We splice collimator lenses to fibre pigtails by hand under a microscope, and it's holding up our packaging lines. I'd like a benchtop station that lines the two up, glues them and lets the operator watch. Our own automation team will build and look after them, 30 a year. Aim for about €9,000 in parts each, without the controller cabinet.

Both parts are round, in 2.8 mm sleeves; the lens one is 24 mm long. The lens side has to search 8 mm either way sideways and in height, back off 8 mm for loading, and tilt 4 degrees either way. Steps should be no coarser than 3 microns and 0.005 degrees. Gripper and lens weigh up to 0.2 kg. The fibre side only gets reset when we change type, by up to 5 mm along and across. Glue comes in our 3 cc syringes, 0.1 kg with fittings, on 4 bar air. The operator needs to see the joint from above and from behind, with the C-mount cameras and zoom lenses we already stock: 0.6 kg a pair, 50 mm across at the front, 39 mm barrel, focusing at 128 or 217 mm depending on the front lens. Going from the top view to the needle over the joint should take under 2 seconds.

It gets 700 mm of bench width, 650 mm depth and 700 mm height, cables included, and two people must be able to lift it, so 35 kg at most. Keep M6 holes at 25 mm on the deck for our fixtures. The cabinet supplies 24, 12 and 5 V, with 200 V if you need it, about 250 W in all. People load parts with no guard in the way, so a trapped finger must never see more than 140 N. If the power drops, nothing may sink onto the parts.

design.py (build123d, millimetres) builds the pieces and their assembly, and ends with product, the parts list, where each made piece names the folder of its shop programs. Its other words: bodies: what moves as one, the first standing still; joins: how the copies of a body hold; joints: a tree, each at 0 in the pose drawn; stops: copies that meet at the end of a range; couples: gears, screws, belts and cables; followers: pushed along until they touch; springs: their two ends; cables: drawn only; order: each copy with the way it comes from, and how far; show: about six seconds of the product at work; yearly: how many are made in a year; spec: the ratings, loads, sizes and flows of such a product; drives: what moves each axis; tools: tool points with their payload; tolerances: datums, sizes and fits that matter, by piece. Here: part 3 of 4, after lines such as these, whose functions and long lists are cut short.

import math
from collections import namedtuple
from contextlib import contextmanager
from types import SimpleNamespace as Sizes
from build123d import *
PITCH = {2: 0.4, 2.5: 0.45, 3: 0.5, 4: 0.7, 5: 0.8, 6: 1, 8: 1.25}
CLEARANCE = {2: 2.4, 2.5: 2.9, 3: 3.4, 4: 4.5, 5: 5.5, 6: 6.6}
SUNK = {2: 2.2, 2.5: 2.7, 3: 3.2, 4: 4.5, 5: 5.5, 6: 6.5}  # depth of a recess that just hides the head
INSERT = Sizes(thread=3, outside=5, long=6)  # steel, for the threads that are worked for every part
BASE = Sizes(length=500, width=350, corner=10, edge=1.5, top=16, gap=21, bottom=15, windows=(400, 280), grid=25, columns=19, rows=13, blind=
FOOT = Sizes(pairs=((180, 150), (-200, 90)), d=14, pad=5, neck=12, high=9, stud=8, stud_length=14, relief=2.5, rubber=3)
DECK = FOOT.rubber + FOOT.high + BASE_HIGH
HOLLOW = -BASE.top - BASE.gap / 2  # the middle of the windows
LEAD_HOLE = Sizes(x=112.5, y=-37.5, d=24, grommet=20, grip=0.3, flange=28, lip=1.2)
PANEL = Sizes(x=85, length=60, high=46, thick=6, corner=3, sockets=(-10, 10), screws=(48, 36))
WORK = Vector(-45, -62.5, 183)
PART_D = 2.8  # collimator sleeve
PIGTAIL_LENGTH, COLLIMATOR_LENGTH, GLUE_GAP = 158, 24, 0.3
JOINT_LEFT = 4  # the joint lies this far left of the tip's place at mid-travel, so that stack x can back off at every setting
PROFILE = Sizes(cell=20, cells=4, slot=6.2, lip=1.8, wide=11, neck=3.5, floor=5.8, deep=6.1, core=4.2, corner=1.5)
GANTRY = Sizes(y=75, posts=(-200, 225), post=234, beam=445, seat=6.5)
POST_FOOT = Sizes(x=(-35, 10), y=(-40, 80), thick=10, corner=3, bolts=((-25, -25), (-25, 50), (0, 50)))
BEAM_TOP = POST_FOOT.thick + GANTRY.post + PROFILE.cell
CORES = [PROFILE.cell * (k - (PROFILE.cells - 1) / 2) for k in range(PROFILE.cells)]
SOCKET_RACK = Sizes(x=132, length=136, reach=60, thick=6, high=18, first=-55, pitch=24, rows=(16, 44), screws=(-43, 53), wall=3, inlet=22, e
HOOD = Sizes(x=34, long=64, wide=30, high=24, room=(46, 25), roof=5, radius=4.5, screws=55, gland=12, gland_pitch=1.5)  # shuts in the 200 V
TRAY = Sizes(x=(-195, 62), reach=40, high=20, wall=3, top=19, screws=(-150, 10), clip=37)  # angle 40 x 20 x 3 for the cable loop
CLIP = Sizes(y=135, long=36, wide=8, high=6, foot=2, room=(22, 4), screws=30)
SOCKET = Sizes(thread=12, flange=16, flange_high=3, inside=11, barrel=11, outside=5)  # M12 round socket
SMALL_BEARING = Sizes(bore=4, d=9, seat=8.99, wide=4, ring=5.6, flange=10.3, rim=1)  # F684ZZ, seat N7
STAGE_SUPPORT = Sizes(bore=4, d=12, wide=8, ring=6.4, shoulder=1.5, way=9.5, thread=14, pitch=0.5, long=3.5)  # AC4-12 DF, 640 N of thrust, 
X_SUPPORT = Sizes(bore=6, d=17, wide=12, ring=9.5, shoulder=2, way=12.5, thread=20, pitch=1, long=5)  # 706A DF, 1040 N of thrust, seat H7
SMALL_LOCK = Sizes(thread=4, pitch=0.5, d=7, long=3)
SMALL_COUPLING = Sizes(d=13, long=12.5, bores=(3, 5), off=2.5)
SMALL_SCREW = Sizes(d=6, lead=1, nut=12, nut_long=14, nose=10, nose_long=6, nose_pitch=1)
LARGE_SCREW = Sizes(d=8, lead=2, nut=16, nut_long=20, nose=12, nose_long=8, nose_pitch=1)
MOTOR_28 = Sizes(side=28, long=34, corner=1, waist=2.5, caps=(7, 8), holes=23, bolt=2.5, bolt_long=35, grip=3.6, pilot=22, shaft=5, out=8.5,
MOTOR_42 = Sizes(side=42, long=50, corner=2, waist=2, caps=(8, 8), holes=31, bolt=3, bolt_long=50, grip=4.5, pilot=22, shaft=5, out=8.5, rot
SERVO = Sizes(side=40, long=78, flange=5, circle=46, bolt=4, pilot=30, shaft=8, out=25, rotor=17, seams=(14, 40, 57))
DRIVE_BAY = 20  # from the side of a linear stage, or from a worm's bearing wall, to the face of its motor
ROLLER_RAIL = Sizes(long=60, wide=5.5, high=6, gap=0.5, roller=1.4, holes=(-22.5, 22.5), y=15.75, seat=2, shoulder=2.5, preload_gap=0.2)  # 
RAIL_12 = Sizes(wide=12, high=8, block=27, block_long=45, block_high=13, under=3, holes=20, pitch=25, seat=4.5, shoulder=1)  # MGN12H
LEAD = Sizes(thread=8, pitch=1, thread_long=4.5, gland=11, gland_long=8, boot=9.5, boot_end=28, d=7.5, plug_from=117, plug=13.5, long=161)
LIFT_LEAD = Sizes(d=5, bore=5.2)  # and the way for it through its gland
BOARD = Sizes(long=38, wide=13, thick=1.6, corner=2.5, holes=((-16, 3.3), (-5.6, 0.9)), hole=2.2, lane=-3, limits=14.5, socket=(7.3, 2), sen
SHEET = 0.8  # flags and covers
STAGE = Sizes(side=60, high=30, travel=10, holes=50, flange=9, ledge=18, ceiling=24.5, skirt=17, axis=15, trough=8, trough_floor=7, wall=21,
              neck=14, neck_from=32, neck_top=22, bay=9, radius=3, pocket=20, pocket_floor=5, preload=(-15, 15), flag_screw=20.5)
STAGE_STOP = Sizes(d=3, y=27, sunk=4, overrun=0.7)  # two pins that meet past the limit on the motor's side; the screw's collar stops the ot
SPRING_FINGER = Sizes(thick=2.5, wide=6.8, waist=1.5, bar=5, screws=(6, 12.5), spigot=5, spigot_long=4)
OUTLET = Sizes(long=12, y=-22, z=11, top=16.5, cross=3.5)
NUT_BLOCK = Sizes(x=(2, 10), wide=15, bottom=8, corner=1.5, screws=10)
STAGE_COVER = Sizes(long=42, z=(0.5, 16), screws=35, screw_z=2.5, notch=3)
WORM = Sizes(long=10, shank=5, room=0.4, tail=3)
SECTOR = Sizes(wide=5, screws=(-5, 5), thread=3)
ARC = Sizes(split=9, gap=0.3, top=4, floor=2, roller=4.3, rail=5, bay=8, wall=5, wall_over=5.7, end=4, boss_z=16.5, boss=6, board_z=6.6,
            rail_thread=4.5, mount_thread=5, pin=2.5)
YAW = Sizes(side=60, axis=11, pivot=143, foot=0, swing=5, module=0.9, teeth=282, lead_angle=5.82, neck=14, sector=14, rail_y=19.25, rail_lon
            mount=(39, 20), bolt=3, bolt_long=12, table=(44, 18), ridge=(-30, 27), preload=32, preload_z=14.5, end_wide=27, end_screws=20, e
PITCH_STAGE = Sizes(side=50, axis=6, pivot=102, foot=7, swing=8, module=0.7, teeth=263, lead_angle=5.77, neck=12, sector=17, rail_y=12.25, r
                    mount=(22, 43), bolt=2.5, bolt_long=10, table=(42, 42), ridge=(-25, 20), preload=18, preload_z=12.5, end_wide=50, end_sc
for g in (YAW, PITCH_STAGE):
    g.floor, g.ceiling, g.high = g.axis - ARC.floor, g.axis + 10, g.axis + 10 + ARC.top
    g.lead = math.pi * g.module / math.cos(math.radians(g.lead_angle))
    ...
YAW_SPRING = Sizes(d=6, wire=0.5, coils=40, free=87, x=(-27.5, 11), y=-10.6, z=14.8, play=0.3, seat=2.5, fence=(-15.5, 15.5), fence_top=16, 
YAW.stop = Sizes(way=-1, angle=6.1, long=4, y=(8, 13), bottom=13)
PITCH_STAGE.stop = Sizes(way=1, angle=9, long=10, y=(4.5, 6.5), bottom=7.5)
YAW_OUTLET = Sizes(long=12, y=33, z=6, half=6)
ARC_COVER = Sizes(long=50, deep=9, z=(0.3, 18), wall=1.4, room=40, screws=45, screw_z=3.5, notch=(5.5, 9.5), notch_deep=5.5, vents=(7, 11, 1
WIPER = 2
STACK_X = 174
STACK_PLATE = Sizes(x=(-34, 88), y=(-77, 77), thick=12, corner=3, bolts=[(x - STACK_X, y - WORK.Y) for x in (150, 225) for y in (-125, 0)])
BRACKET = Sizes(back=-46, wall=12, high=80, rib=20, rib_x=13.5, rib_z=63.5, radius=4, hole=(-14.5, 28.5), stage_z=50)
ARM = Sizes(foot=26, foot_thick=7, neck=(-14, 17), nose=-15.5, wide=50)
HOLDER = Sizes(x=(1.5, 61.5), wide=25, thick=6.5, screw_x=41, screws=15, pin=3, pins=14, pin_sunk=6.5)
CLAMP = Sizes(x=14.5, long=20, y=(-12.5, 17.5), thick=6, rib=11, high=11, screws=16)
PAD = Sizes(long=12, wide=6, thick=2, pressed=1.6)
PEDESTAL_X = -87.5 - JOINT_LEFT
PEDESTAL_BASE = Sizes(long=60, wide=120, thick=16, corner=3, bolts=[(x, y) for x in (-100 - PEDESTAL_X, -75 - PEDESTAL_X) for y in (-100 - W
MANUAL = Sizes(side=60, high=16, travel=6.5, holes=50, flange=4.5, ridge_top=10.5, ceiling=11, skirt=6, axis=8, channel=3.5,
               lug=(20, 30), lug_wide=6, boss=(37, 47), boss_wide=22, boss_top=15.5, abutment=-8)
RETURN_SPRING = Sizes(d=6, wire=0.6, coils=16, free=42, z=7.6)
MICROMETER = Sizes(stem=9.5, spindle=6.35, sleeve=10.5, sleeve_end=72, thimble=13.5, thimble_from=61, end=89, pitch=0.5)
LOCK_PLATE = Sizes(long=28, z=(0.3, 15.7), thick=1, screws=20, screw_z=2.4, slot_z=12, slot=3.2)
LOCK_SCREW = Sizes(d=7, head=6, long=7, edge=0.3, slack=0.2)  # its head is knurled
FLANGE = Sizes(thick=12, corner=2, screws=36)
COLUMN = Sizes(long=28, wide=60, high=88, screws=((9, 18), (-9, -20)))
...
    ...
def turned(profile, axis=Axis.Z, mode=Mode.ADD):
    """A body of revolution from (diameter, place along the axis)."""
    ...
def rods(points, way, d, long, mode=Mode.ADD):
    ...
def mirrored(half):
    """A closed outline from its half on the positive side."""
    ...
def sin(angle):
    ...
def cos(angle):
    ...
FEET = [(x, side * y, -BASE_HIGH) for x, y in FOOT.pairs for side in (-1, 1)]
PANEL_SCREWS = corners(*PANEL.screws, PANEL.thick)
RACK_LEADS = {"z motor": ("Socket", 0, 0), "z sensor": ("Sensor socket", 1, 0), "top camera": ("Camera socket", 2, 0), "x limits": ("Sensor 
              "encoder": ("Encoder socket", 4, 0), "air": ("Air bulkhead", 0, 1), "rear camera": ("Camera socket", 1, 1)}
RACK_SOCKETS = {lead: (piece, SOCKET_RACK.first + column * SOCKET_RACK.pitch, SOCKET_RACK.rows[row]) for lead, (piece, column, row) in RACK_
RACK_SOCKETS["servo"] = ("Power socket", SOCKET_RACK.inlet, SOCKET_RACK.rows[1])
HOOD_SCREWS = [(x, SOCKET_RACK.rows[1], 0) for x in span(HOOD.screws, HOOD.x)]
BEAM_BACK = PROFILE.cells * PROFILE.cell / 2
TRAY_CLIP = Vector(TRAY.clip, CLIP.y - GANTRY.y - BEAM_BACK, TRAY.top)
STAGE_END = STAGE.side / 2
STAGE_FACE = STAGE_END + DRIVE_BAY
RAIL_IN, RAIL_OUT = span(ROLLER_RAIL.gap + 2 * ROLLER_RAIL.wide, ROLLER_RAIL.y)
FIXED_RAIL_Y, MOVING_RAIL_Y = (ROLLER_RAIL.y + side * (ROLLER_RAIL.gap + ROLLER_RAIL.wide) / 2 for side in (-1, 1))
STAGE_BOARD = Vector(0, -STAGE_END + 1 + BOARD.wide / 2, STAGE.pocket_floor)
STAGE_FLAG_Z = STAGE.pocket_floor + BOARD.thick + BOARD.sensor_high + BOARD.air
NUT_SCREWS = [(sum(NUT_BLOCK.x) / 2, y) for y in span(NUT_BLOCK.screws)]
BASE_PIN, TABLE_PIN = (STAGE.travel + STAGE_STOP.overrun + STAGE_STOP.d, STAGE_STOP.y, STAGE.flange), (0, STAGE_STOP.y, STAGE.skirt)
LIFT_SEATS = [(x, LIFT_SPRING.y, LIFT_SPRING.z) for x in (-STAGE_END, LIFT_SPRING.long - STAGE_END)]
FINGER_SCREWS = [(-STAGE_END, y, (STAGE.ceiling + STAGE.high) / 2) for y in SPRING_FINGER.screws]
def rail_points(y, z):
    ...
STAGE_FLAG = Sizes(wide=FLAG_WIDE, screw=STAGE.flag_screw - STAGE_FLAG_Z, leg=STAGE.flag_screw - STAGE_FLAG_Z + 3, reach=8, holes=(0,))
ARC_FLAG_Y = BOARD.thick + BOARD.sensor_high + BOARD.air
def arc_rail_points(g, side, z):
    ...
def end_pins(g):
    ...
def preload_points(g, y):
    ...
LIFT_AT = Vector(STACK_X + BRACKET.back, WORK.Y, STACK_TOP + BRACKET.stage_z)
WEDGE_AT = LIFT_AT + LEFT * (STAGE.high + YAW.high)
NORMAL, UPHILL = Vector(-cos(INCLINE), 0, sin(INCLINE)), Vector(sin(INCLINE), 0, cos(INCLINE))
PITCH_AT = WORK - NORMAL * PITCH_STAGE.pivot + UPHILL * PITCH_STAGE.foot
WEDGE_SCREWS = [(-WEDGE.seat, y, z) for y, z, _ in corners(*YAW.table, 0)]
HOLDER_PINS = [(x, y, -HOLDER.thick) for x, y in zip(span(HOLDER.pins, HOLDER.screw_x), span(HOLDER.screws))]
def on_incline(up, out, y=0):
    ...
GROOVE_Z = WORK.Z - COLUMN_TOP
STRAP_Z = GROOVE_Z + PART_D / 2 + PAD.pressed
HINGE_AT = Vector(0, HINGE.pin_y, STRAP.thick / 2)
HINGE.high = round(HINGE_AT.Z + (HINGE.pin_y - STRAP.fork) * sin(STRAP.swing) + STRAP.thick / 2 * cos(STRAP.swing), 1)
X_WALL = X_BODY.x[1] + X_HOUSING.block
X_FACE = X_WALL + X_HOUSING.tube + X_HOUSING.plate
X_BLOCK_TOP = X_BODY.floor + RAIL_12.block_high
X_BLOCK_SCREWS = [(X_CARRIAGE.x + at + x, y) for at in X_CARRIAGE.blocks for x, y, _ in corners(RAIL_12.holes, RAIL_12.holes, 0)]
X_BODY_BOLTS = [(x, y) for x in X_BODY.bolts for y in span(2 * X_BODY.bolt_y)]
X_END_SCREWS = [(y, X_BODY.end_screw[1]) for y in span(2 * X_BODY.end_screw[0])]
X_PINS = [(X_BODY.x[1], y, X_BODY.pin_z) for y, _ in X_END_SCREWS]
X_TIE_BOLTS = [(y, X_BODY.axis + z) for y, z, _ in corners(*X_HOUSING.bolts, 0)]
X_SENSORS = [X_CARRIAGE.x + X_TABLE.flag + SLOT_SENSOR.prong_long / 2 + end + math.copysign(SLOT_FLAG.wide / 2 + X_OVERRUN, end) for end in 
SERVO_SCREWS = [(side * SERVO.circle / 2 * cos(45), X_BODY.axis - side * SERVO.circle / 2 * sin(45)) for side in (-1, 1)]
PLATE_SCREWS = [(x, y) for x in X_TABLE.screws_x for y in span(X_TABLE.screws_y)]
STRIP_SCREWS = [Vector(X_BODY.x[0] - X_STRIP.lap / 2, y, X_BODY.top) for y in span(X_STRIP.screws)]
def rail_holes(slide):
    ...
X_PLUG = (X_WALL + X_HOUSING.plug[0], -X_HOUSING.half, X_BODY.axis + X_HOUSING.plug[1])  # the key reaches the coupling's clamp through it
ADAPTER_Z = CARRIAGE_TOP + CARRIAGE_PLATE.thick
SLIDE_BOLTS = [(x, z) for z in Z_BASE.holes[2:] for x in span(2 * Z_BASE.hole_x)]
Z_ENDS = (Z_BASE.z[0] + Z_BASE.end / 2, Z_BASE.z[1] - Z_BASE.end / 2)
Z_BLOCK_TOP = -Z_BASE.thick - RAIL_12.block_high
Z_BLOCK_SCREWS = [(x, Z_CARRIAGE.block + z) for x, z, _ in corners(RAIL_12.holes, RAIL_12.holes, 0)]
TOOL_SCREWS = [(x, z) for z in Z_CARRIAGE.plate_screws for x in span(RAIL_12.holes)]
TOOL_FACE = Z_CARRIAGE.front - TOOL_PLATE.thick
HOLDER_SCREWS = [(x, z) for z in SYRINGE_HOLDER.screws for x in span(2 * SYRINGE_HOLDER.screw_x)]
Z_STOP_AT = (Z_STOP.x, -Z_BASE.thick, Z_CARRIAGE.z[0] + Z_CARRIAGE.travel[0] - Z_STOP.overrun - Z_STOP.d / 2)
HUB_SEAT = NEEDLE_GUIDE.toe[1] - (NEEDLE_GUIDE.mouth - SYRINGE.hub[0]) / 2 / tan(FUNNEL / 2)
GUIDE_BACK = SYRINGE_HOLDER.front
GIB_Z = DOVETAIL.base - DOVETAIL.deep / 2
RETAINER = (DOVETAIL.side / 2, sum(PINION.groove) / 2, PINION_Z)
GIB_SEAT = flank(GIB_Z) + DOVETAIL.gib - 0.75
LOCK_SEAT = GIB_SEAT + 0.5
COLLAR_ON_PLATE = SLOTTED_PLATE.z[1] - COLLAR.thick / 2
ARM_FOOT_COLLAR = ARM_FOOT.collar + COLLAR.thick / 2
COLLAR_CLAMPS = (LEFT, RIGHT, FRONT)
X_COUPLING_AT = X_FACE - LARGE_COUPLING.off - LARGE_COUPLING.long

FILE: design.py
def make_rail_block():
    r, half = RAIL_12, RAIL_12.wide / 2 + 0.05
    with BuildPart() as runner:
        block(span(r.block_long), span(r.block), (r.under, r.block_high))
        prism("X", mirrored([(half, 0), (half, 4.5), (half - 1, 5.5), (half, 6.5), (half, r.high + 0.1)]), span(r.block_long), CUT)
        rods(corners(r.holes, r.holes, r.block_high), DOWN, 3, 4.5, CUT)
    return runner.part


def make_slot_sensor():
    """Its foot lies on z = 0; a flag passes along x through the slot at y = blade."""
    s = SLOT_SENSOR
    fork, top = (0, s.prong_long), (s.out - s.spine, s.out)
    with BuildPart() as sensor:
        block(span(s.foot[0]), span(s.foot[1]), (0, s.foot[2]))
        block(span(s.body), (-2, 9), (s.foot[2], s.out))
        block((-s.plug, -s.body / 2), (3, 9), (s.foot[2] + 4, s.out - 2))
        block(fork, (3, s.blade + s.slot / 2 + s.prong), top)
        for side in (-1, 1):
            block(fork, span(s.prong, s.blade + side * (s.slot + s.prong) / 2), (s.clear, s.out))
        rods([(x, 0, 0) for x in span(s.holes)], UP, CLEARANCE[2.5], s.foot[2], CUT)
    return sensor.part


def make_gland():
    c = LEAD
    with BuildPart() as gland:
        gland_body()
        rods([(0, 0, -c.thread_long)], UP, LIFT_LEAD.bore, c.thread_long + c.gland_long + 4, CUT)
    return gland.part


def gland_body():
    c = LEAD
    rods([(0, 0, 0)], DOWN, c.thread, c.thread_long)
    with BuildSketch() as nut:
        RegularPolygon(c.gland / 2 + 0.5, 6)
    extrude(nut.sketch, c.gland_long)
    rods([(0, 0, c.gland_long)], UP, c.boot, 4)


def make_lead():
    c, at = LEAD, LEAD.plug_from
    with BuildPart() as lead:
        gland_body()
        turned([(0, c.gland_long), (c.boot - 1, c.gland_long), (c.boot - 1, 16), (c.boot, 16), (c.boot, c.boot_end - 6), (c.boot - 1, c.boot_end - 6), (c.boot - 1, c.boot_end), (c.d, c.boot_end),
                (c.d, at), (c.boot, at), (c.plug - 1, at + 13), (c.plug, at + 13), (c.plug, at + 22), (c.plug - 2, at + 22), (c.plug - 2, at + 25), (c.plug, at + 25), (c.plug, at + 34),
                (c.plug - 1.5, at + 34), (c.plug - 1.5, at + 36), (c.plug - 0.5, at + 36), (c.plug - 0.5, c.long), (c.boot, c.long), (c.boot, c.long - 6), (0, c.long - 6)])
    return lead.part


def make_micrometer_sleeve():
    m, (start, end) = MICROMETER, MANUAL.boss
    with BuildPart() as sleeve:
        turned([(m.spindle + 0.1, start), (m.stem, start), (m.stem, end), (m.thimble - 1, end), (m.thimble - 1, end + 4), (m.sleeve, end + 4), (m.sleeve, m.sleeve_end), (m.spindle + 0.1, m.sleeve_end)], Axis.X)
    return sleeve.part


def make_micrometer_thimble():
    m, tip, start = MICROMETER, MANUAL.side / 2, MICROMETER.thimble_from
    inside, floor = m.sleeve + 0.2, m.sleeve_end + MANUAL.travel
    with BuildPart() as thimble:
        turned([(0, tip), (m.spindle, tip), (m.spindle, floor), (inside, floor), (inside, start), (inside + 0.8, start), (m.thimble, start + 3), (m.thimble, start + 12), (m.thimble - 1, start + 12),
                (m.thimble - 1, start + 14), (m.thimble + 0.5, start + 14), (m.thimble + 0.5, m.end - 3), (m.sleeve, m.end - 3), (m.sleeve, m.end), (0, m.end)], Axis.X)
    return thimble.part


def make_lens():
    n, neck = LENS, LENS.long + LENS.neck_long
    with BuildPart() as lens:
        turned([(0, 8), (n.pupil, 8), (n.pupil, 0), (n.front, 0), (n.front, n.front_long), (n.barrel, n.front_long), (n.barrel, n.long), (n.neck, n.long), (n.neck, neck),
                (n.thread, neck), (n.thread, neck + n.thread_long), (0, neck + n.thread_long)])
    return lens.part


def make_camera():
    with BuildPart() as camera:
        slab(span(CAMERA.side), span(CAMERA.side), (0, CAMERA.long), radius=CAMERA.corner)
        chamfer(camera.edges().filter_by(Plane.XY), CAMERA.edge)
        rods([(0, 0, 0)], UP, LENS.thread, 8, CUT)
        rods([(CAMERA_PLUG.x, CAMERA.side / 2, CAMERA_PLUG.z)], BACK, CAMERA_PLUG.d, CAMERA_PLUG.long)
    return camera.part


def make_syringe():
    s = SYRINGE
    with BuildPart() as syringe:
        turned([(0, s.tip), (s.needle, s.tip), (s.needle, HUB_SEAT), (s.hub[0], HUB_SEAT), (s.hub[1], s.cone - 5), (s.hub[1], s.cone - 2), (s.d, s.cone + 2), (s.d, s.top), (0, s.top)])
        slab(span(s.flange[0]), span(s.flange[1]), (s.top - s.flange[2], s.top), radius=4)
    return syringe.part


def make_work_part(long):
    with BuildPart() as part:
        rods([(0, 0, 0)], RIGHT, PART_D, long)
    return part.part


# ======== Where every copy stands, what it moves with, and the order in which it goes in
PLACES, BODIES, STEPS, JOINS = {}, {"frame": []}, [[]], []
JOINTS, COUPLES, DRIVES, FOLLOWERS, STOPS, SPRINGS, CABLES = [], [], [], [], [], [], []
ORIGIN = (0, 0, 0)
BOARD_PLUG = Vector(BOARD.socket[0] + 2, BOARD.socket[1], BOARD.thick + 1.3)
MICROMETER_TURN = 360 * MANUAL.travel / MICROMETER.pitch
BACKED_OFF = {"stack x": STAGE.travel}  # the stack makes room before the pedestal is set
SET_BACK = {"pedestal x micrometer": -MICROMETER_TURN, "lift": STAGE.travel / 2}  # else the two parts butt before the stack is at its left end


def listed(v):
    return [round(c, 4) + 0 for c in v]


class Site:
    """A frame of coordinates on one body."""

    def __init__(self, frame, body):
        self.frame, self.body = frame, body

    def at(self, origin=ORIGIN, z=UP, x=None):
        return Site(self.frame * Plane(Vector(origin), x_dir=x or (RIGHT if z == UP else None), z_dir=z).location, self.body)

    def on(self, body):
        return Site(self.frame, body)

    def point(self, p):
        return listed((self.frame * Location(Vector(p))).position)

    def way(self, v):
        return listed(Vector(self.point(v)) - self.frame.position)

    def copy(self, piece):
        PLACES.setdefault(piece, []).append(self.frame)
        name = f"{piece}-{len(PLACES[piece])}"
        BODIES.setdefault(self.body, []).append(name)
        return name

    def step(self, copies, way=UP, travel=40, path=None):
        STEPS[-1].append({"put": copies, "path": [self.way(move) for move in path]} if path else {"put": copies, "from": self.way(way), "travel": travel})
        return copies

    def fit(self, piece, way=UP, travel=40, path=None):
        return self.step([self.copy(piece)], way, travel, path)[0]

    def screws(self, size, seats, way, kind="Screw"):
        """Screws whose heads bear at the seats, and whose shanks point along way."""
        return self.step([self.at(p, -way).copy(f"{kind} {size}") for p in seats], -way, float(size.partition("x")[2]) + 25)

    def dowels(self, size, mouths, way, sunk, into):
        """Pins that are pressed along way into a piece."""
        pins = self.step([self.at(Vector(p) + way * sunk, -way).copy(f"Dowel {size}") for p in mouths], -way, 25)
        JOINS.extend([pin, into, "press"] for pin in pins)
        return pins

    @contextmanager
    def aside(self, name, way=UP, travel=40, path=None):
        """What is put in here is built on the bench first, and then goes in as one."""
        STEPS.append([])
        yield
        steps = STEPS.pop()
        STEPS[-1].append({"group": name, "steps": steps})
        self.step([f"@{name}"], way, travel, path)

    def joint(self, name, kind, axis, at=ORIGIN, **more):
        JOINTS.append({"name": name, "type": kind, "on": self.body, "moves": name, "at": self.point(at), "axis": self.way(axis), **more})
        return self.on(name)

    def via(self, p, way=None):
        return [self.body, self.point(p)] + ([self.way(Vector(way).normalized())] if way else [])


def cable(d, *through, finish="black rubber"):
    CABLES.append({"d": d, "finish": finish, "through": list(through)})


def bearing(size, seat, rotor, housing, travel=20):
    """A flanged bearing, whose flange lies on the seat's z = 0. Gives its inner ring."""
    outer, inner = seat.step([seat.copy(f"{size} bearing outer ring"), seat.on(rotor).copy(f"{size} bearing inner ring")], UP, travel)
    JOINS.append([outer, housing, "press"])
    return inner


def support(size, s, wall, rotor):
    """The fixed end of a ball screw, from the far face of its shoulder."""
    pair, clamp = wall.at(UP * s.shoulder), wall.at(UP * (s.shoulder + s.wide))
    pair.step([pair.copy(f"{size} support outer rings"), pair.on(rotor).copy(f"{size} support inner rings")])
    clamp.on(rotor).fit(f"{size} lock nut")
    clamp.fit(f"{size} bearing ring")


def seat_spring(piece, site, ends, moving):
    """A spring along the site's x, between the site's own body and the one that moves."""
    spring = site.step([site.at(min(ends), RIGHT).copy(piece)], UP, 20)[0]
    SPRINGS.append({"copy": spring, "from": site.via(ends[0]), "to": moving.via(ends[1])})


def bolt_stepper(face, m):
    face.screws(f"M{m.bolt}x{m.bolt_long}", corners(m.holes, m.holes, m.grip - m.bolt_long), UP)


def stepper_drive(site, name, shaft, wall, z, motor, ratings):
    """Coupling and motor on the end of a screw or worm."""
    rotor, size = f"{name} rotor", "Pitch stepper" if motor is MOTOR_42 else "Stage stepper"
    turning = site.on(rotor)
    face = site.at((wall + DRIVE_BAY, 0, z), LEFT, UP)
    with face.aside(f"{name} motor", DOWN, 25):  # the coupling goes on the motor first; its other clamp is tightened in the open bay
        by = face.step([face.copy(size), face.on(rotor).copy(f"{size} rotor")])
        coupling = turning.at((wall + DRIVE_BAY - SMALL_COUPLING.off - SMALL_COUPLING.long, 0, z), RIGHT).fit("Small coupling", DOWN, 15)
    bolt_stepper(face, motor)
    JOINS.extend([[coupling, shaft, "clamp"], [coupling, by[1], "clamp"]])
    DRIVES.append({"joint": name, "by": by, **ratings})


def roller_guides(site, table, z):
    rails = []
    for side in (RIGHT, LEFT):
        guide = site.at((0, side.X * ROLLER_RAIL.y, z + ROLLER_RAIL.high / 2 + ROLLER_RAIL.gap / 2), UP, side)
        rails.append(guide.step([guide.copy("Roller guide fixed rail"), guide.on(table.body).copy("Roller guide moving rail")]))
    site.screws("M2x8", rail_points(FIXED_RAIL_Y, z + ROLLER_RAIL.high - ROLLER_RAIL.seat), DOWN)


def fix_table(table, top, preload_z):
    table.screws("M3x6", rail_points(MOVING_RAIL_Y, top - SUNK[3]), DOWN, "Thread lock screw")
    table.screws("M3x8", [(x, -RAIL_OUT - 8, preload_z) for x in STAGE.preload], BACK, "Set screw")


def sensor_board(site):
    site.fit("Sensor board", UP, 30)
    site.screws("M2x5", [(x, y, BOARD.thick) for x, y in BOARD.holes], DOWN)


def motor_wires(site, face, z, side, hole):
    """From the back of a 28 mm motor into the lead's outlet."""
    top, (x, y, low) = z + MOTOR_28.side / 2 + 1.5, hole
    cable(2, site.via((face + 23, 0, top), LEFT), site.via((face + 9, side * 7, top + 1)), site.via((face - 1, y + side * 3, top - 7)), site.via((x + 8, y + side * 11, low + 2)),
          site.via((x, y + side * 2, low), FRONT * side), site.via((x, y - side * 4, low), FRONT * side), finish="grey rubber")

def linear_stage(site, name, upright=False, **more):
    """Builds a stage on the site, and gives the site on top of its table."""
    s = STAGE
    table, rotor = site.joint(name, "slide", RIGHT, (0, 0, s.ceiling), range=[-s.travel, s.travel], **more), site.joint(f"{name} rotor", "hinge", RIGHT, (STAGE_END, 0, s.axis))
    with site.aside(f"{name} drive"):
        base = site.fit("Stage base")
        site.dowels("3x10", [BASE_PIN], DOWN, STAGE_STOP.sunk, base)
        site.at((STAGE_END + OUTLET.long, OUTLET.y, OUTLET.z), RIGHT, UP).fit("Lead gland" if upright else "Stage lead", UP, 15)
        with site.aside(f"{name} screw", LEFT, 80):
            screw, nut = site.step([rotor.at((0, 0, s.axis)).copy("Stage ball screw"), table.at((NUT_BLOCK.x[0], 0, s.axis), RIGHT).copy("Small ball nut")])
            table.fit("Nut block", RIGHT, 45)
        support("Small", STAGE_SUPPORT, site.at((s.wall, 0, s.axis), RIGHT), rotor.body)
        stepper_drive(site, name, screw, STAGE_END, s.axis, MOTOR_28, {"rated": 100, "peak": 125, "speed": 20})
        JOINS.append([site.at((STAGE_END, OUTLET.y, OUTLET.z), LEFT).fit("Wire bush", UP, 5), base, "press"])
        sensor_board(site.at(STAGE_BOARD))
    site.screws("M4x12", corners(s.holes, s.holes, s.flange - SUNK[4]), DOWN)
    COUPLES.append({"follows": rotor.body, "drive": name, "ratio": -360 / SMALL_SCREW.lead, "between": [screw, nut], "unit": True})
    roller_guides(site, table, s.ledge)
    with site.aside(f"{name} table"):
        table.dowels("3x10", [TABLE_PIN], UP, STAGE_STOP.sunk, table.fit("Stage table"))
    fix_table(table, s.high, s.ceiling - ROLLER_RAIL.high / 2)
    table.screws("M2.5x6", [(x, y, s.high - SUNK[2.5]) for x, y in NUT_SCREWS], DOWN)
    if upright:
        SPRINGS.append({"copy": site.at(LIFT_SEATS[0], RIGHT).fit("Lift spring", DOWN, 55), "from": site.via(LIFT_SEATS[1]), "to": table.via(LIFT_SEATS[0])})
        table.fit("Spring finger", LEFT, 45)
        table.screws("M2.5x8", [Vector(p) + LEFT * SPRING_FINGER.thick for p in FINGER_SCREWS], RIGHT, "Button screw")
    flag = table.at((0, 0.2 - STAGE_END, STAGE_FLAG_Z), BACK, LEFT)
    flag.fit("Stage flag", DOWN, 20)
    flag.screws("M2.5x5", [(0, STAGE_FLAG.screw, 0)], UP, "Button screw")
    cover = site.at((0, -STAGE_END, 0), FRONT, RIGHT)
    cover.fit("Stage cover", UP, 20)
    cover.screws("M2x4", [(x, STAGE_COVER.screw_z, SHEET) for x in span(STAGE_COVER.screws)], DOWN)
    motor_wires(site, STAGE_FACE, s.axis, -1, (STAGE_END + OUTLET.cross, -STAGE_END, OUTLET.z))
    cable(1.5, site.via(STAGE_BOARD + BOARD_PLUG, RIGHT), site.via(STAGE_BOARD + BOARD_PLUG + RIGHT * 7, RIGHT), site.via((STAGE_END, OUTLET.y, OUTLET.z), RIGHT), site.via((STAGE_END + OUTLET.long - LEAD.thread_long, OUTLET.y, OUTLET.z), RIGHT), finish="grey rubber")
    return table.at((0, 0, s.high))


def goniometer(site, name, g, ratings):
    title, half, wall = name.title(), g.side / 2, g.face - DRIVE_BAY
    table = site.joint(name, "hinge", BACK, (g.foot, 0, g.pivot), range=[-g.swing, g.swing])
    rotor = site.joint(f"{name} rotor", "hinge", RIGHT, (wall, 0, g.axis))
    with site.aside(f"{name} drive"):
        base = site.fit(f"{title} base")
        site.dowels("2.5x8", end_pins(g), RIGHT, ARC.end, base)
        shaft = rotor.at((0, 0, g.axis)).fit(f"{title} worm", LEFT, 90)
        plate = site.fit(f"{title} end plate", LEFT, 30)
        site.screws("M2x8", [(g.far, y, g.floor / 2) for y in span(g.end_screws)], RIGHT)
        bearing("Small", site.at((g.far, 0, g.axis), LEFT), rotor.body, plate)
        rotor.at((g.far - SMALL_BEARING.rim, 0, g.axis), LEFT).fit("Small lock nut", UP, 20)
        if g.knob:
            site.at((half + YAW_OUTLET.long, YAW_OUTLET.y, YAW_OUTLET.z), RIGHT, BACK).fit("Stage lead", UP, 15)
            JOINS.append([site.at((half, YAW_OUTLET.y, YAW_OUTLET.z), LEFT).fit("Wire bush", UP, 5), base, "press"])
            knob = rotor.at((g.far - SMALL_BEARING.rim - SMALL_LOCK.long - 0.5, 0, g.axis), LEFT, UP)
            knob.fit("Tilt knob", UP, 15)
            knob.screws("M2x5", [(WORM.tail / 2 + 5, 0, 3)], LEFT, "Set screw")
        bearing("Small", site.at((wall, 0, g.axis), RIGHT), rotor.body, base, 30)
        rotor.at((wall + SMALL_BEARING.rim, 0, g.axis), RIGHT).fit("Small lock nut", UP, 30)
        stepper_drive(site, name, shaft, wall, g.axis, g.motor, ratings)
        for side in (RIGHT, LEFT):
            guide = site.at((g.foot, side.X * g.rail_y, 0), UP, side)
            wipers = [guide.on(name).at((x, 0, 0)).copy("Yaw guide wiper") for x in span(g.rail_long + WIPER) if g.knob]
            guide.step([guide.copy(f"{title} guide fixed rail"), guide.on(name).copy(f"{title} guide moving rail")] + wipers)
        site.screws(f"M2x{g.floor + 1}", arc_rail_points(g, -1, SUNK[2]), UP, "Thread lock screw")
    site.screws(f"M{g.bolt}x{g.bolt_long}", corners(*g.mount, g.bolt_long - ARC.mount_thread), DOWN)
    if g.knob:
        seat_spring("Yaw spring", site, [(x, YAW_SPRING.y, YAW_SPRING.z) for x in YAW_SPRING.x], table)
    with site.aside(f"{name} table"):
        table.fit(f"{title} table")
        wheel = table.fit(f"{title} sector", DOWN, 20)
        table.screws("M2x4", [(g.foot + x, 0, g.high - SUNK[2]) for x in SECTOR.screws], DOWN, "Thread lock screw")
    table.screws("M2x5", arc_rail_points(g, 1, g.high - SUNK[2]), DOWN, "Thread lock screw")
    table.screws("M3x5", preload_points(g, -g.skirt - 5), BACK, "Set screw")
    COUPLES.append({"follows": rotor.body, "drive": name, "ratio": g.teeth, "between": [shaft, wheel]})
    sensor_board(site.at((0, half, ARC.board_z), BACK, RIGHT))
    flag = table.at((0, half + ARC_FLAG_Y, 0), BACK, LEFT)
    flag.fit("Tilt flag", UP, 20)
    flag.screws("M2x4", [(0, ARC.boss_z, SHEET)], DOWN)
    cover = site.at((0, half, 0))
    cover.fit("Tilt cover", BACK, 20)
    cover.screws("M2x12", [(x, ARC_COVER.deep, ARC_COVER.screw_z) for x in span(ARC_COVER.screws)], FRONT)
    return table.at((0, 0, g.high))


def manual_stage(site, name, lock_side):
    m, half = MANUAL, MANUAL.side / 2
    table = site.joint(name, "slide", RIGHT, (0, 0, m.ceiling), range=[-m.travel, m.travel], after=BACKED_OFF)
    thimble = site.joint(f"{name} micrometer", "screw", LEFT, (m.boss[1], 0, m.axis), pitch=MICROMETER.pitch, range=[-MICROMETER_TURN, MICROMETER_TURN], after=BACKED_OFF)
    site.fit("Manual base")
    site.screws("M3x10", corners(m.holes, m.holes, m.flange - 0.1), DOWN, "Countersunk screw")
    roller_guides(site, table, m.flange)
    seat_spring("Return spring", site, [(x, 0, RETURN_SPRING.z) for x in (m.abutment, m.lug[0])], table)
    slider = table.fit("Manual table")
    fix_table(table, m.high, m.ceiling - ROLLER_RAIL.high / 2 + 0.5)
    head = site.at((0, 0, m.axis))
    _, spindle = head.step([head.copy("Micrometer sleeve"), head.on(thimble.body).copy("Micrometer thimble")], RIGHT, 30)
    site.screws("M3x6", [(sum(m.boss) / 2, MICROMETER.stem / 2 + 6, m.axis)], FRONT, "Set screw")
    lock = site.at(lock_side * half, lock_side, UP.cross(lock_side))
    plate = lock.fit("Lock plate", UP, 20)
    lock.screws("M2x5", [(x, LOCK_PLATE.screw_z, LOCK_PLATE.thick) for x in span(LOCK_PLATE.screws)], DOWN)
    seat, tight = (0, LOCK_PLATE.slot_z, LOCK_PLATE.thick + LOCK_SCREW.slack), 360 * LOCK_SCREW.slack / PITCH[3]
    screw = lock.on(name).joint(f"{name} lock", "screw", DOWN, seat, pitch=PITCH[3], range=[-360 * (LOCK_SCREW.long - LOCK_PLATE.thick) / PITCH[3], tight], comes_out=True).at(seat).fit("Lock screw", UP, 20)
    STOPS.append({"joint": f"{name} lock", "at": tight, "between": [screw, plate]})
    FOLLOWERS.append({"joint": name, "between": [slider, spindle], "toward": 1})
    STOPS.extend({"joint": name, "at": end, "between": [screw, plate]} for end in span(2 * m.travel))
    return table.at((0, 0, m.high))


def dovetail_stage(site, name, screw, seats=None, shift=0, entry=LEFT, upright=False):
    d = DOVETAIL
    ends, feed = [-d.travel - shift, d.travel - shift], math.pi * MODULE * PINION.teeth / 360
    table = site.joint(name, "slide", RIGHT, (0, 0, d.base), range=ends).at((shift, 0, 0))
    shaft = site.joint(f"{name} knob", "hinge", BACK, (0, 0, PINION_Z), range=[end / feed for end in ends])
    slide, hinge = JOINTS[-2:]
    base = site.fit("Dovetail base")
    site.screws(screw, seats or corners(d.holes, d.holes, d.base - d.seat), DOWN)
    gib = site.fit("Gib", entry, 45)
    with site.aside(f"{name} table", entry, 50):
        slider = table.fit("Dovetail table")
        rack = table.fit("Rack", DOWN, 20)
        table.screws("M2x12", [(x, 0, d.high - RACK.seat) for x in RACK.screws], DOWN)
    site.screws("M2x10", [(x, GIB_SEAT + 10, GIB_Z) for x in d.gib_screws], FRONT, "Set screw")
    stop, = table.screws("M2x8", [(0, d.stop_y, d.high - d.stop_seat)], DOWN)
    turn = shift / feed
    pinion = shaft.at((0, 0, PINION_Z), Vector(sin(turn), 0, cos(turn)), Vector(cos(turn), 0, -sin(turn))).fit("Pinion", FRONT, 45)
    site.screws("M3x6", [Vector(RETAINER) + LEFT * (d.side / 2 - PINION.groove_d / 2 - 6.2)], LEFT, "Set screw")
    knob = shaft.at((0, PINION.neck_y[0], PINION_Z), FRONT, UP)
    knob.fit("Knob", UP, 15)
    knob.screws("M3x8", [(PINION.spigot / 2 + 8, 0, PINION.spigot_long / 2)], LEFT, "Set screw")
    slide["holds_by"] = hinge["holds_by"] = [gib, slider]
    if upright:  # the lock presses the gib: 60 N mm at its grip give 100 N, which hold three times the camera's weight
        seat, out = (0, LOCK_SEAT + THUMB_SCREW.long, GIB_Z), 360 * math.ceil(d.side / 2 - LOCK_SEAT) / PITCH[3]
        site.joint(f"{name} lock", "screw", BACK, seat, pitch=PITCH[3], range=[0, out], comes_out=True).at(seat, BACK).fit("Thumb screw", UP, 15)
        slide["after"] = hinge["after"] = {f"{name} lock": 180}
    COUPLES.append({"follows": name, "drive": shaft.body, "ratio": feed, "between": [rack, pinion]})
    STOPS.extend({"joint": name, "at": end, "between": [stop, base]} for end in ends)
    return table.at((0, 0, d.high))


def optics(collar, level=RIGHT):
    """Lens and camera in a collar; level is the way of the camera's x."""
    lens = collar.at((0, 0, -LENS.front_long))
    lens.fit("Zoom lens", DOWN, 95)
    for out in COLLAR_CLAMPS:
        collar.screws("M4x10", [out * (LENS.barrel / 2 + 10) + UP * COLLAR.thick / 2], -out, "Set screw")
    camera = lens.at((0, 0, LENS.long + LENS.neck_long), x=level)
    camera.fit("Camera", UP, 20)
    return camera


def stick(site, piece, to, travel=15):
    JOINS.append([site.fit(piece, DOWN, travel), to, "glue"])


def slot_sensor(site):
    site.fit("Slot sensor", UP, 30)
    site.screws("M2.5x8", [(x, 0, SLOT_SENSOR.foot[2]) for x in span(SLOT_SENSOR.holes)], DOWN)


def cable_clip(site, screw):
    site.fit("Cable clip", UP, 20)
    site.screws(screw, [(0, y, CLIP.foot) for y in span(CLIP.screws)], DOWN)


def screw_down_rail(rail, slide, blocks):
    """The blocks are slid aside for the screws that they cover."""
    seats = [(x, 0, RAIL_12.high - RAIL_12.seat) for x in rail_holes(slide)]
    half = len(seats) // 2
    rail.screws("M3x8", seats[:half], DOWN)
    rail.screws("M3x8", seats[half:], DOWN)
    STEPS[-1][-1]["aside"] = {name: rail.way(LEFT * half * RAIL_12.pitch + LEFT * 10) for name in blocks}


def slot_flag(site, piece, f):
    site.at((0, -f.screw, 0)).fit(piece, UP, 20)
    site.screws("M2.5x5", [(x, 0, SHEET) for x in f.holes], DOWN, "Button screw")


def inserts(site, mouths, sunk):
    site.step([site.at(Vector(p) + DOWN * (sunk + INSERT.long)).copy("Thread insert") for p in mouths], UP, 20)


# ---- Base
deck = Site(Location((0, 0, DECK)), "frame")
casting = deck.fit("Base")
for foot in FEET:
    sole = deck.at(Vector(foot) + DOWN * FOOT.high)
    stick(sole, "Rubber pad", sole.fit("Levelling foot", DOWN, 20))
JOINS.append([deck.at((LEAD_HOLE.x, LEAD_HOLE.y, 0)).fit("Grommet", UP, 20), casting, "press"])
panel = deck.at((PANEL.x, BASE.width / 2, HOLLOW), BACK, RIGHT)
panel.fit("Socket panel")
panel.screws("M4x12", PANEL_SCREWS, DOWN)
panel.step([panel.at((x, 0, PANEL.thick)).copy("Socket") for x in PANEL.sockets], UP, 20)

# ---- Posts
for x in GANTRY.posts:
    leg = deck.at((x, GANTRY.y, 0))
    with leg.aside(f"post at {x}"):
        leg.fit("Post foot")
        leg.at(UP * POST_FOOT.thick).fit("Post")
        leg.screws("M5x16", [(0, y, SUNK[5]) for y in CORES], UP)
    leg.screws("M6x16", [(bx, by, POST_FOOT.thick - SUNK[6]) for bx, by in POST_FOOT.bolts], DOWN)

# ---- Stack
stack = deck.at((STACK_X, WORK.Y, 0))
stack.fit("Stack plate")
stack.screws("M6x16", [(x, y, STACK_PLATE.thick - SUNK[6]) for x, y in STACK_PLATE.bolts], DOWN)
x_table = linear_stage(stack.at((0, 0, STACK_PLATE.thick)), "stack x", after=SET_BACK)
y_table = linear_stage(x_table.at(x=BACK), "stack y").at(x=FRONT)
y_table.fit("Lift bracket")
y_table.screws("M4x12", corners(STAGE.holes, STAGE.holes, BRACKET.wall / 2), DOWN)
lift = deck.on("stack y").at(LIFT_AT, LEFT, DOWN)
yaw = linear_stage(lift, "lift", upright=True).at(x=FRONT)
goniometer(yaw, "yaw", YAW, {"rated": 4, "peak": 6, "speed": 2.1})
wedge = deck.on("yaw").at(WEDGE_AT)
wedge.fit("Wedge", LEFT)
wedge.screws("M3x14", WEDGE_SCREWS, RIGHT)
pitch = deck.on("yaw").at(PITCH_AT, NORMAL, -UPHILL)
goniometer(pitch, "pitch", PITCH_STAGE, {"rated": 5, "peak": 8, "speed": 3.3})
holder = deck.on("pitch").at(WORK)
with holder.aside("arm", NORMAL):
    holder.dowels("3x10", HOLDER_PINS, DOWN, HOLDER.pin_sunk, holder.fit("Arm"))
holder.screws("M3x8", [on_incline(up, PITCH_STAGE.high + ARM.foot_thick - SUNK[3], y) - WORK for up, y, _ in corners(*PITCH_STAGE.table, 0)], -NORMAL)
holder.fit("Holder plate")
inserts(holder, [(CLAMP.x, y, 0) for y in span(CLAMP.screws)], (HOLDER.thick - INSERT.long) / 2)
holder.screws("M3x8", [(HOLDER.screw_x, y, -SUNK[3]) for y in span(HOLDER.screws)], DOWN)
holder.fit("Collimator")
clamp = holder.at((CLAMP.x, 0, 0))
with clamp.aside("holder clamp"):
    jaw = clamp.fit("Holder clamp")
    stick(clamp.at((0, 0, PART_D / 2 + PAD.pressed - PAD.thick)), "Clamp pad", jaw)
clamp.screws("M3x12", [(0, y, CLAMP.thick) for y in span(CLAMP.screws)], DOWN)

# ---- Pedestal
pedestal = deck.at((PEDESTAL_X, WORK.Y, 0))
pedestal.fit("Pedestal base")
pedestal.screws("M6x16", [(x, y, 5.5) for x, y in PEDESTAL_BASE.bolts], DOWN)
flange = manual_stage(manual_stage(pedestal.at((0, 0, PEDESTAL_BASE.thick), UP, LEFT), "pedestal x", FRONT).at(x=BACK), "pedestal y", BACK).at(x=BACK)
with flange.aside("column"):
    flange.fit("Pedestal flange")
    flange.at((0, 0, FLANGE.thick)).fit("Column")
    flange.screws("M4x16", [(0, y, SUNK[4]) for y in span(FLANGE.screws)], UP)
flange.screws("M3x12", corners(MANUAL.holes, MANUAL.holes, FLANGE.thick / 2), DOWN)
fixture = flange.at((0, 0, FLANGE.thick + COLUMN.high))
land = fixture.fit("Fixture block")
inserts(fixture, [(0, FIXTURE.thumb, STRAP_Z)], FIXTURE.insert)
fixture.screws("M3x20", [(x, y, FIXTURE.step) for x, y in COLUMN.screws], DOWN)
fixture.at((0, 0, GROOVE_Z)).fit("V block")
fixture.screws("M2x6", [(x, y, GROOVE_Z) for x, y in V_BLOCK.screws], DOWN)
deck.on("pedestal y").at(WORK + LEFT * (PIGTAIL_LENGTH + GLUE_GAP + JOINT_LEFT)).fit("Fibre pigtail")
heel, thumb_seat, undone = fixture.at((0, 0, STRAP_Z)), (0, FIXTURE.thumb, STRAP.thick), 360 * (THUMB_SCREW.long - STRAP.thick + PITCH[3]) / PITCH[3]
thumb = heel.joint("thumb screw", "screw", UP, thumb_seat, pitch=PITCH[3], range=[0, undone], comes_out=True)
strap = heel.joint("strap", "hinge", LEFT, HINGE_AT, range=[0, STRAP.swing], after={"thumb screw": undone})
with heel.aside("strap"):
    jaw = strap.fit("Strap")
    stick(strap.at(DOWN * PAD.thick), "Clamp pad", jaw)
    hinge_block = heel.fit("Hinge block", BACK, 25)
    JOINS.append([heel.at(HINGE_AT + LEFT * STRAP.long / 2, RIGHT).fit("Hinge pin", UP, 20), hinge_block, "press"])
heel.screws("M3x12", [(0, HINGE.screw, HINGE.high - SUNK[3])], DOWN)
JOINTS[-1]["holds_by"] = [thumb.at(thumb_seat).fit("Thumb screw"), jaw]
STOPS += [{"joint": "strap", "at": 0, "between": [jaw, land]}, {"joint": "strap", "at": STRAP.swing, "between": [jaw, hinge_block]}]

# ---- Beam
beam = deck.at((0, GANTRY.y, BEAM_TOP))
beam.at((GANTRY.posts[0] - PROFILE.cell / 2, 0, -PROFILE.cell / 2), RIGHT, DOWN).fit("Beam", LEFT)
for x, y in X_BODY_BOLTS[::-1]:
    beam.at((x, y, 0)).fit("T-nut", LEFT, x - GANTRY.posts[0] + 25)
beam.screws("M5x25", [(x, y, -GANTRY.seat) for x in GANTRY.posts for y in CORES], DOWN)
tray = beam.at((0, BEAM_BACK, -PROFILE.cell))
rack = tray.at(RIGHT * SOCKET_RACK.x)
for x in SOCKET_RACK.screws:
    rack.at((x, 0, PROFILE.cell / 2), BACK, RIGHT).fit("T-nut", RIGHT, GANTRY.posts[1] - SOCKET_RACK.x - x + 25)
rack.fit("Socket rack", BACK)
rack.screws("M4x8", [(x, SOCKET_RACK.wall, PROFILE.cell / 2) for x in SOCKET_RACK.screws], FRONT)
rack.step([rack.at((x, y, 0), DOWN, RIGHT).copy(piece) for piece, x, y in RACK_SOCKETS.values()], DOWN, 20)
earth = rack.at((SOCKET_RACK.earth, SOCKET_RACK.rows[1], SOCKET_RACK.thick), UP, BACK)
earth.fit("Earth lug")
earth.screws("M4x6", [UP * SHEET], DOWN)
rack.at((HOOD.x, SOCKET_RACK.rows[1], SOCKET_RACK.thick)).fit("Terminal hood")
rack.screws("M3x14", HOOD_SCREWS, UP)
power_gland = rack.at((SOCKET_RACK.inlet, SOCKET_RACK.rows[1], SOCKET_RACK.thick + HOOD.high))
power_gland.fit("Power gland", UP, 20)
for x in TRAY.screws[::-1]:
    tray.at((x, 0, PROFILE.cell / 2), BACK, RIGHT).fit("T-nut", LEFT, x - GANTRY.posts[0] + 25)
tray.fit("Cable tray", BACK)
tray.screws("M4x8", [(x, TRAY.wall, PROFILE.cell / 2) for x in TRAY.screws], FRONT)
cable_clip(tray.at(TRAY_CLIP), "M3x5")

# ---- Gantry X
carriage = beam.joint("gantry x", "slide", RIGHT, (X_CARRIAGE.x, 0, X_BLOCK_TOP), range=list(X_CARRIAGE.travel))
x_rotor = beam.joint("gantry x rotor", "hinge", RIGHT, (X_WALL, 0, X_BODY.axis))
beam.dowels("3x10", X_PINS, LEFT, X_BODY.pin_sunk, beam.fit("X body"))
beam.screws("M3x4", [(x, -X_BODY.half, X_BODY.plug_z) for x in X_BODY.plugs], BACK, "Button screw")
beam.screws("M4x8", [(x, y, X_BODY.floor - X_BODY.seat) for x, y in X_BODY_BOLTS], DOWN)
rail = beam.at(UP * X_BODY.floor)
_, *blocks = rail.step([rail.copy("X rail")] + [rail.on("gantry x").at((X_CARRIAGE.x + x, 0, 0)).copy("X rail block") for x in X_CARRIAGE.blocks], UP, 60)
screw_down_rail(rail, X_BODY, blocks)
with beam.aside("gantry x screw", UP, 50):
    x_screw, x_nut = beam.step([x_rotor.at(UP * X_BODY.axis).copy("X ball screw"), carriage.at((X_CARRIAGE.x + X_CARRIAGE.long / 2, 0, X_BODY.axis), LEFT).copy("Large ball nut")])
    carriage.fit("X carriage", LEFT, 270)
with beam.aside("tail bearing", LEFT, 30):
    end_plate = beam.fit("X end plate")
    JOINS.append([bearing("Large", beam.at((X_BODY.x[0], 0, X_BODY.axis), RIGHT), x_rotor.body, end_plate), x_screw, "press"])
    stick(beam.at((X_BODY.x[0], 0, BUFFER.z), LEFT), "Buffer", end_plate)
beam.screws("M3x12", [(X_BODY.x[0] - X_END.thick + SUNK[3], y, z) for y, z in X_END_SCREWS], RIGHT)
with beam.aside("fixed bearing", RIGHT, 50):
    bearing_block = beam.fit("X bearing block")
    stick(beam.at((X_BODY.x[1] - BUFFER.ring_thick, 0, X_BODY.axis), RIGHT), "Buffer ring", bearing_block)
beam.screws("M3x16", [(X_BODY.x[1] + X_HOUSING.grip, y, z) for y, z in X_END_SCREWS], LEFT)
support("Large", X_SUPPORT, beam.at((X_BODY.x[1], 0, X_BODY.axis), RIGHT), x_rotor.body)
beam.fit("X coupling housing", RIGHT, 55)
beam.fit("X motor plate", RIGHT, 20)
beam.screws("M4x55", [(X_FACE - 7, y, z) for y, z in X_TIE_BOLTS], LEFT)
servo = beam.at((X_FACE, 0, X_BODY.axis), LEFT, DOWN)
with servo.aside("servo", DOWN, 50):
    servo_parts = servo.step([servo.copy("Servo motor"), servo.on(x_rotor.body).copy("Servo rotor")])
    x_coupling = x_rotor.at((X_COUPLING_AT, 0, X_BODY.axis), RIGHT).fit("Large coupling", DOWN, 20)
beam.screws("M4x12", [(X_FACE + SERVO.flange, y, z) for y, z in SERVO_SCREWS], LEFT)
beam.screws("M4x6", [X_PLUG], BACK, "Button screw")
JOINS += [[x_coupling, x_screw, "clamp"], [x_coupling, servo_parts[1], "clamp"]]
COUPLES.append({"follows": x_rotor.body, "drive": "gantry x", "ratio": -360 / LARGE_SCREW.lead, "between": [x_screw, x_nut], "unit": True})
DRIVES.append({"joint": "gantry x", "by": servo_parts, "rated": 500, "peak": 900, "speed": 100})
beam.fit("X cover strip", path=[LEFT * 3, UP * 20])
beam.screws("M2.5x8", STRIP_SCREWS, DOWN, "Button screw")
carriage.fit("X table")
carriage.screws("M3x40", [(x, y, X_CARRIAGE.top + X_TABLE.thick - X_TABLE.seat) for x, y in X_BLOCK_SCREWS], DOWN)
slot_flag(carriage.at((X_CARRIAGE.x + X_TABLE.flag, X_TABLE.nose_half, X_CARRIAGE.top + X_TABLE.nose_thick / 2), BACK, LEFT), "Slot flag", SLOT_FLAG)
x_sensors = [beam.at((x, X_BODY.half, X_SENSOR_Z), BACK, LEFT) for x in X_SENSORS]
for sensor in x_sensors:
    slot_sensor(sensor)
plate = deck.on("gantry x").at(UP * CARRIAGE_TOP)
plate.fit("Carriage plate")
plate.screws("M4x10", [(x, GANTRY.y + y, 3.5) for x, y in PLATE_SCREWS], DOWN)
cable_clip(plate.at((CARRIAGE_PLATE.x[0], CLIP.y, CARRIAGE_PLATE.thick / 2), LEFT, UP), "M3x6")

# ---- Gantry Z and the syringe
slide = deck.on("gantry x").at((SLIDE_X, 0, 0))
tool = slide.joint("gantry z", "slide", UP, (0, Z_BLOCK_TOP, Z_CARRIAGE.block), range=list(Z_CARRIAGE.travel))
z_rotor = slide.joint("gantry z rotor", "hinge", UP, (0, Z_BASE.axis, Z_BASE.z[1]))
slide.at(UP * ADAPTER_Z).fit("Slide adapter")
slide.screws("M4x16", [(x, y, ADAPTER_Z + ADAPTER.wall) for x, y in ADAPTER.screws], DOWN)
with slide.aside("slide frame", FRONT):
    z_base = slide.fit("Z base")
    stick(slide.at((*Z_STOP.buffer, Z_BASE.z[1] - Z_BASE.end)), "Buffer", slide.fit("Z motor plate", FRONT))
    z_end = slide.fit("Z end plate", FRONT)
    slide.screws("M2.5x10", [(x, -SUNK[2.5], z) for z in Z_ENDS for x in span(Z_BASE.end_screws)], FRONT)
    z_ring = bearing("Small", slide.at((0, Z_BASE.axis, Z_BASE.z[0] + Z_BASE.end)), z_rotor.body, z_end)
slide.screws("M3x12", [(x, SUNK[3] - Z_BASE.thick, z) for x, z in SLIDE_BOLTS], BACK)
rail = slide.at((0, -Z_BASE.thick, 0), FRONT, UP)
_, *blocks = rail.step([rail.copy("Z rail"), rail.on("gantry z").at((Z_CARRIAGE.block, 0, 0)).copy("Z rail block")], UP, 50)
screw_down_rail(rail, Z_BASE, blocks)
slide.dowels("5x24", [Z_STOP_AT], BACK, Z_STOP.sunk, z_base)
tool.fit("Z carriage", FRONT)
tool.screws("M3x20", [(x, Z_CARRIAGE.front + Z_CARRIAGE.seat, z) for x, z in Z_BLOCK_SCREWS], BACK)
z_motor = slide.at((0, Z_BASE.axis, Z_BASE.z[1]), DOWN, BACK)
z_nut = tool.at((0, Z_BASE.axis, Z_CARRIAGE.nut), DOWN, RIGHT).copy("Z ball nut")
z_parts = z_motor.step([z_motor.copy("Z stepper"), z_motor.on(z_rotor.body).copy("Z rotor screw"), z_nut], DOWN, 225)
bolt_stepper(z_motor, MOTOR_28)
tool.screws("M3x5", [(0, Z_BASE.axis - SMALL_SCREW.nut / 2 - 5, Z_CARRIAGE.nut_screw)], BACK, "Set screw")
JOINS.append([z_ring, z_parts[1], "press"])
COUPLES.append({"follows": z_rotor.body, "drive": "gantry z", "ratio": -360 / SMALL_SCREW.lead, "between": z_parts[1:], "unit": True})
DRIVES.append({"joint": "gantry z", "by": z_parts[:2], "rated": 100, "peak": 115, "speed": 20})
slot_flag(tool.at((-Z_BASE.half, Z_BLOCK_TOP - Z_FLAG.blade, Z_CARRIAGE.flag), LEFT, DOWN), "Z flag", Z_FLAG)
z_sensor = slide.at((-Z_BASE.half, -Z_BASE.thick / 2, Z_BASE.sensor), LEFT, DOWN)
slot_sensor(z_sensor)
tool.fit("Tool plate", FRONT)
tool.screws("M3x10", [(x, TOOL_FACE + SUNK[3], z) for x, z in TOOL_SCREWS], BACK)
tool.fit("Syringe holder", FRONT)

tool.screws("M3x12", [(x, TOOL_FACE - SYRINGE_HOLDER.back, z) for x, z in HOLDER_SCREWS], BACK)
tool.fit("Needle guide", FRONT)
tool.screws("M3x6", [(0, GUIDE_BACK - NEEDLE_GUIDE.thick + SUNK[3], z) for z in SYRINGE_HOLDER.guide_screws], BACK)
tool.at((0, WORK.Y, 0)).fit("Syringe", path=[UP * 72, FRONT * 30])
tool.at((-SYRINGE.d / 2 - BARREL_SCREW.long, WORK.Y, SYRINGE_HOLDER.clamp), LEFT).fit("Barrel screw", UP, 15)

# ---- Cameras. The rear one stands 22 mm under the work; the slots of its arm raise it
PAD_TOP = CARRIAGE_PLATE.thick + CARRIAGE_PLATE.pad
UPRIGHT_SEAT, UPRIGHT_DROP = DOVETAIL.base - DOVETAIL.seat, DOVETAIL.holes / 2
link = dovetail_stage(dovetail_stage(plate.at((CAMERA_X, FRONT_STAGE_Y, PAD_TOP), UP, BACK), "top camera y", "M3x20").at(x=BACK), "top camera x", "M3x25", shift=-CAMERA_SHIFT).at(x=LEFT)
link.fit("Top link plate")
link.screws("M3x12", [(x, y, TOP_PLATE.thick - SUNK[3]) for x in span(DOVETAIL.holes) for y in TOP_PLATE.rows], DOWN)
upright = link.at((0, TOP_PLATE.y[0], TOP_PLATE.thick / 2 - UPRIGHT_DROP), FRONT, UP)
hanger = dovetail_stage(upright, "top camera z", "M3x25", [(UPRIGHT_DROP, y, UPRIGHT_SEAT) for y in span(DOVETAIL.holes)], upright=True).at(UP * SLOTTED_PLATE.thick, RIGHT, FRONT)
top_collar = hanger.at((0, -COLLAR.side / 2, COLLAR_ON_PLATE - COLLAR.thick / 2))
with hanger.aside("top collar", FRONT):
    hanger.fit("Slotted plate")
    top_collar.fit("Lens collar", FRONT)
    hanger.screws("M3x8", [(x, SLOTTED_PLATE.thick - SUNK[3], COLLAR_ON_PLATE) for x in span(SLOTTED_PLATE.screws)], FRONT)
hanger.screws("M3x12", [(x, 0, z) for x in span(DOVETAIL.holes) for z in (-UPRIGHT_DROP, 0)], BACK)
top_camera = optics(top_collar)

link = dovetail_stage(plate.at((CAMERA_X, REAR_STAGE_Y, PAD_TOP), UP, BACK), "rear camera y", "M3x20", entry=RIGHT).at(x=FRONT)
link.fit("Rear link plate")
link.screws("M3x12", [(x, y, REAR_PLATE.thick - SUNK[3]) for x in span(DOVETAIL.holes) for y in REAR_PLATE.rows], DOWN)
upright = link.at((0, REAR_PLATE.y[1], REAR_PLATE.thick / 2 - UPRIGHT_DROP), BACK, DOWN)
drop = dovetail_stage(upright, "rear camera z", "M3x25", [(-UPRIGHT_DROP, y, UPRIGHT_SEAT) for y in span(DOVETAIL.holes)], upright=True).at(ORIGIN, LEFT, FRONT)
drop.fit("Drop arm", BACK)
drop.screws("M3x16", [(x, DROP_ARM.thick, z) for x, z, _ in corners(DOVETAIL.holes, DOVETAIL.holes, 0)], FRONT)
arm_foot = drop.at(UP * (DROP_ARM.z[0] - ARM_FOOT.thick))
arm_foot.fit("Arm foot", DOWN)
arm_foot.screws("M4x12", [(x, DROP_ARM.thick / 2, SUNK[4]) for x in span(DROP_ARM.screws)], UP)
rear_collar = arm_foot.at((0, ARM_FOOT.collar, -COLLAR.side / 2), BACK, LEFT)
with arm_foot.aside("rear microscope", BACK, 170):
    rear_collar.fit("Lens collar")
    rear_camera = optics(rear_collar, FRONT)
arm_foot.screws("M3x12", [(x, ARM_FOOT_COLLAR, ARM_FOOT.thick - SUNK[3]) for x in span(SLOTTED_PLATE.screws)], DOWN)


# ======== Cables. The leads of the two flat stages and of the yaw stage end in plugs of their own
# Each lead is screwed in before motor and board. Its cores run on uncut, five to the motor and five to the board's plug, so nothing is twisted or joined inside the outlet.

# ---- Yaw and pitch: motor and sensor wires
def from_board(site, g):
    x, down, out = BOARD_PLUG
    return [site.via((x, g.side / 2 + out, ARC.board_z - down), RIGHT), site.via((ARC_COVER.room / 2 + 2, g.side / 2 + out, sum(ARC_COVER.notch) / 2), RIGHT)]


motor_wires(yaw, YAW.face, YAW.axis, 1, (YAW.side / 2 + OUTLET.cross, YAW_OUTLET.y + YAW_OUTLET.half, YAW_OUTLET.z))
cable(1.5, *from_board(yaw, YAW),
      yaw.via((YAW.side / 2 + YAW_OUTLET.long - LEAD.thread_long, YAW_OUTLET.y, YAW_OUTLET.z), RIGHT), finish="grey rubber")
pitch_plug, pitch_side = Vector(PITCH_STAGE.face + MOTOR_42.long - 10, -MOTOR_42.side / 2, PITCH_STAGE.axis), PITCH_STAGE.side / 2
cable(1.5, *from_board(pitch, PITCH_STAGE), pitch.via((pitch_side + 7, PITCH_STAGE.neck + 2, -2), FRONT),
      pitch.via((pitch_side + 9, -PITCH_STAGE.neck - 2, -2), FRONT), pitch.via((PITCH_STAGE.face, pitch_plug.Y - 4, 3), RIGHT), pitch.via(pitch_plug + (-4, -0.5, 0)), finish="grey rubber")


# ---- Lift and pitch: through the deck and the hollow of the base to the socket panel
def through_base(side):
    """The bow in the hollow gives the slack for the stack's travel."""
    x = LEAD_HOLE.x + side * 4
    return [deck.via((x, LEAD_HOLE.y - 3, -8), DOWN), deck.via((x - 6, LEAD_HOLE.y + 16, HOLLOW - 4), (-1, 1.5, 0)), deck.via((x - 70, 65, HOLLOW - 7), BACK),
            panel.via((side * PANEL.sockets[1], 0, PANEL.thick - SOCKET.inside + 1), UP)]


lift_gland = (STAGE_END + OUTLET.long + LEAD.gland_long, OUTLET.y, OUTLET.z)
cable(LIFT_LEAD.d, lift.via(lift_gland, RIGHT), *through_base(1))
on_yaw = deck.on("yaw")
cable(5, pitch.via(pitch_plug, FRONT), on_yaw.via((22, -18, 88), (1, 0, 0.6)), on_yaw.via((58, -16, 98), RIGHT), deck.via((88, -8, 38), (0.5, -0.2, -1)), *through_base(-1))


# ---- Gantry: from the socket rack behind the beam
def from_rack(lead):
    _, x, y = RACK_SOCKETS[lead]
    return rack.via((x, y, SOCKET.inside - 1), UP)


motor_plug, encoder_plug = (servo.via((0, -SERVO.side / 2 - 9, -at), BACK) for at in (SERVO.seams[1] - 8, SERVO.seams[2] + 9))
cable(6, from_rack("servo"), power_gland.via(UP * 22, UP), power_gland.via((18, -18, 40), (1, -0.8, 0)), motor_plug)
cable(5, from_rack("encoder"), encoder_plug)
cable(2.5, rack.via((SOCKET_RACK.inlet + SOCKET.thread / 2 - 1, SOCKET_RACK.rows[1], SOCKET.inside - 2), RIGHT), earth.via((0, 13, 2), FRONT), finish="#7fae28 rubber")
for k, sensor in enumerate(x_sensors):
    plug = (-SLOT_SENSOR.plug, 6, SLOT_SENSOR.out - 5)
    cable(2.5, from_rack("x limits"), beam.via((125, 42 + 3 * k, 20), LEFT), sensor.via(Vector(plug) + LEFT * 15, RIGHT), sensor.via(plug, RIGHT))

LOOP = Sizes(lane=4.4, high=298, turn=-105, d=4)
LOOP.y, LOOP.low, LOOP.rise = CLIP.y - 2 * LOOP.lane, BEAM_TOP - PROFILE.cell + TRAY.top + LOOP.d / 2, CARRIAGE_PLATE.x[0] - LOOP.d / 2
on_carriage = deck.on("gantry x")
camera_plug = Vector(CAMERA_PLUG.x, CAMERA.side / 2 + CAMERA_PLUG.long - 1, CAMERA_PLUG.z)


def service_loop(lane, lead):
    """Through the clip on the tray, back in a loop that rolls with the carriage, and up through the clip on the carriage plate."""
    y, column = LOOP.y + lane * LOOP.lane, RACK_LEADS[lead][1]
    return [from_rack(lead), deck.via((SOCKET_RACK.x + RACK_SOCKETS[lead][1] - 28, y, LOOP.low + 6 * column), LEFT), deck.via((TRAY.clip + CLIP.wide / 2, y, LOOP.low), LEFT),
            deck.via((LOOP.turn, y, LOOP.low), LEFT), on_carriage.via((LOOP.rise - 16, y, LOOP.high), RIGHT), on_carriage.via((LOOP.rise, y, CARRIAGE_TOP - 4), UP),
            on_carriage.via((LOOP.rise, y, CARRIAGE_TOP + CARRIAGE_PLATE.thick), UP)]


cable(LOOP.d, *service_loop(0, "z motor"), on_carriage.via((-24, 100, 346), FRONT), on_carriage.via((-34, 30, 385), (-0.2, -0.5, 1)), on_carriage.via((-52, 6, 465), UP),
      z_motor.via((MOTOR_28.side / 2, 0, 6 - MOTOR_28.long), LEFT))
cable(LOOP.d, *service_loop(1, "z sensor"), on_carriage.via((-30, 100, 352), FRONT), on_carriage.via((-44, 30, 392), (-0.3, -0.5, 1)), on_carriage.via((-74, 12, 454), (-0.3, -1, 0.6)),
      z_sensor.via((-SLOT_SENSOR.plug, 6, SLOT_SENSOR.out - 5), RIGHT))
cable(LOOP.d, *service_loop(2, "air"), on_carriage.via((-20, 100, 358), FRONT), on_carriage.via((-50, 40, 392), (-1, -0.6, 0)), on_carriage.via((-80, 14, 370), (0, -0.5, -1)),
      tool.via((-27, WORK.Y + 16, SYRINGE.top - 2), FRONT), tool.via((1 - SYRINGE.flange[0] / 2, WORK.Y + 1, SYRINGE.top - 2), RIGHT), finish="clear")
cable(LOOP.d, *service_loop(3, "top camera"), on_carriage.via((-12, 100, 364), FRONT), on_carriage.via((-16, 30, 400), (0, -0.6, 1)), top_camera.via(camera_plug + (-4, 16, -40), UP),
      top_camera.via(camera_plug, FRONT))
cable(LOOP.d, *service_loop(4, "rear camera"), on_carriage.via((LOOP.rise - 3, 165, 348), BACK), drop.via((-28, 2, -48), (0, 0.6, -1)), drop.via((-14, DROP_ARM.thick + 10, -110), DOWN),
      rear_camera.via(camera_plug + (5, 16, -65), UP), rear_camera.via(camera_plug, FRONT))


def copies(piece, shape):
    return [place * shape for place in PLACES[piece]]
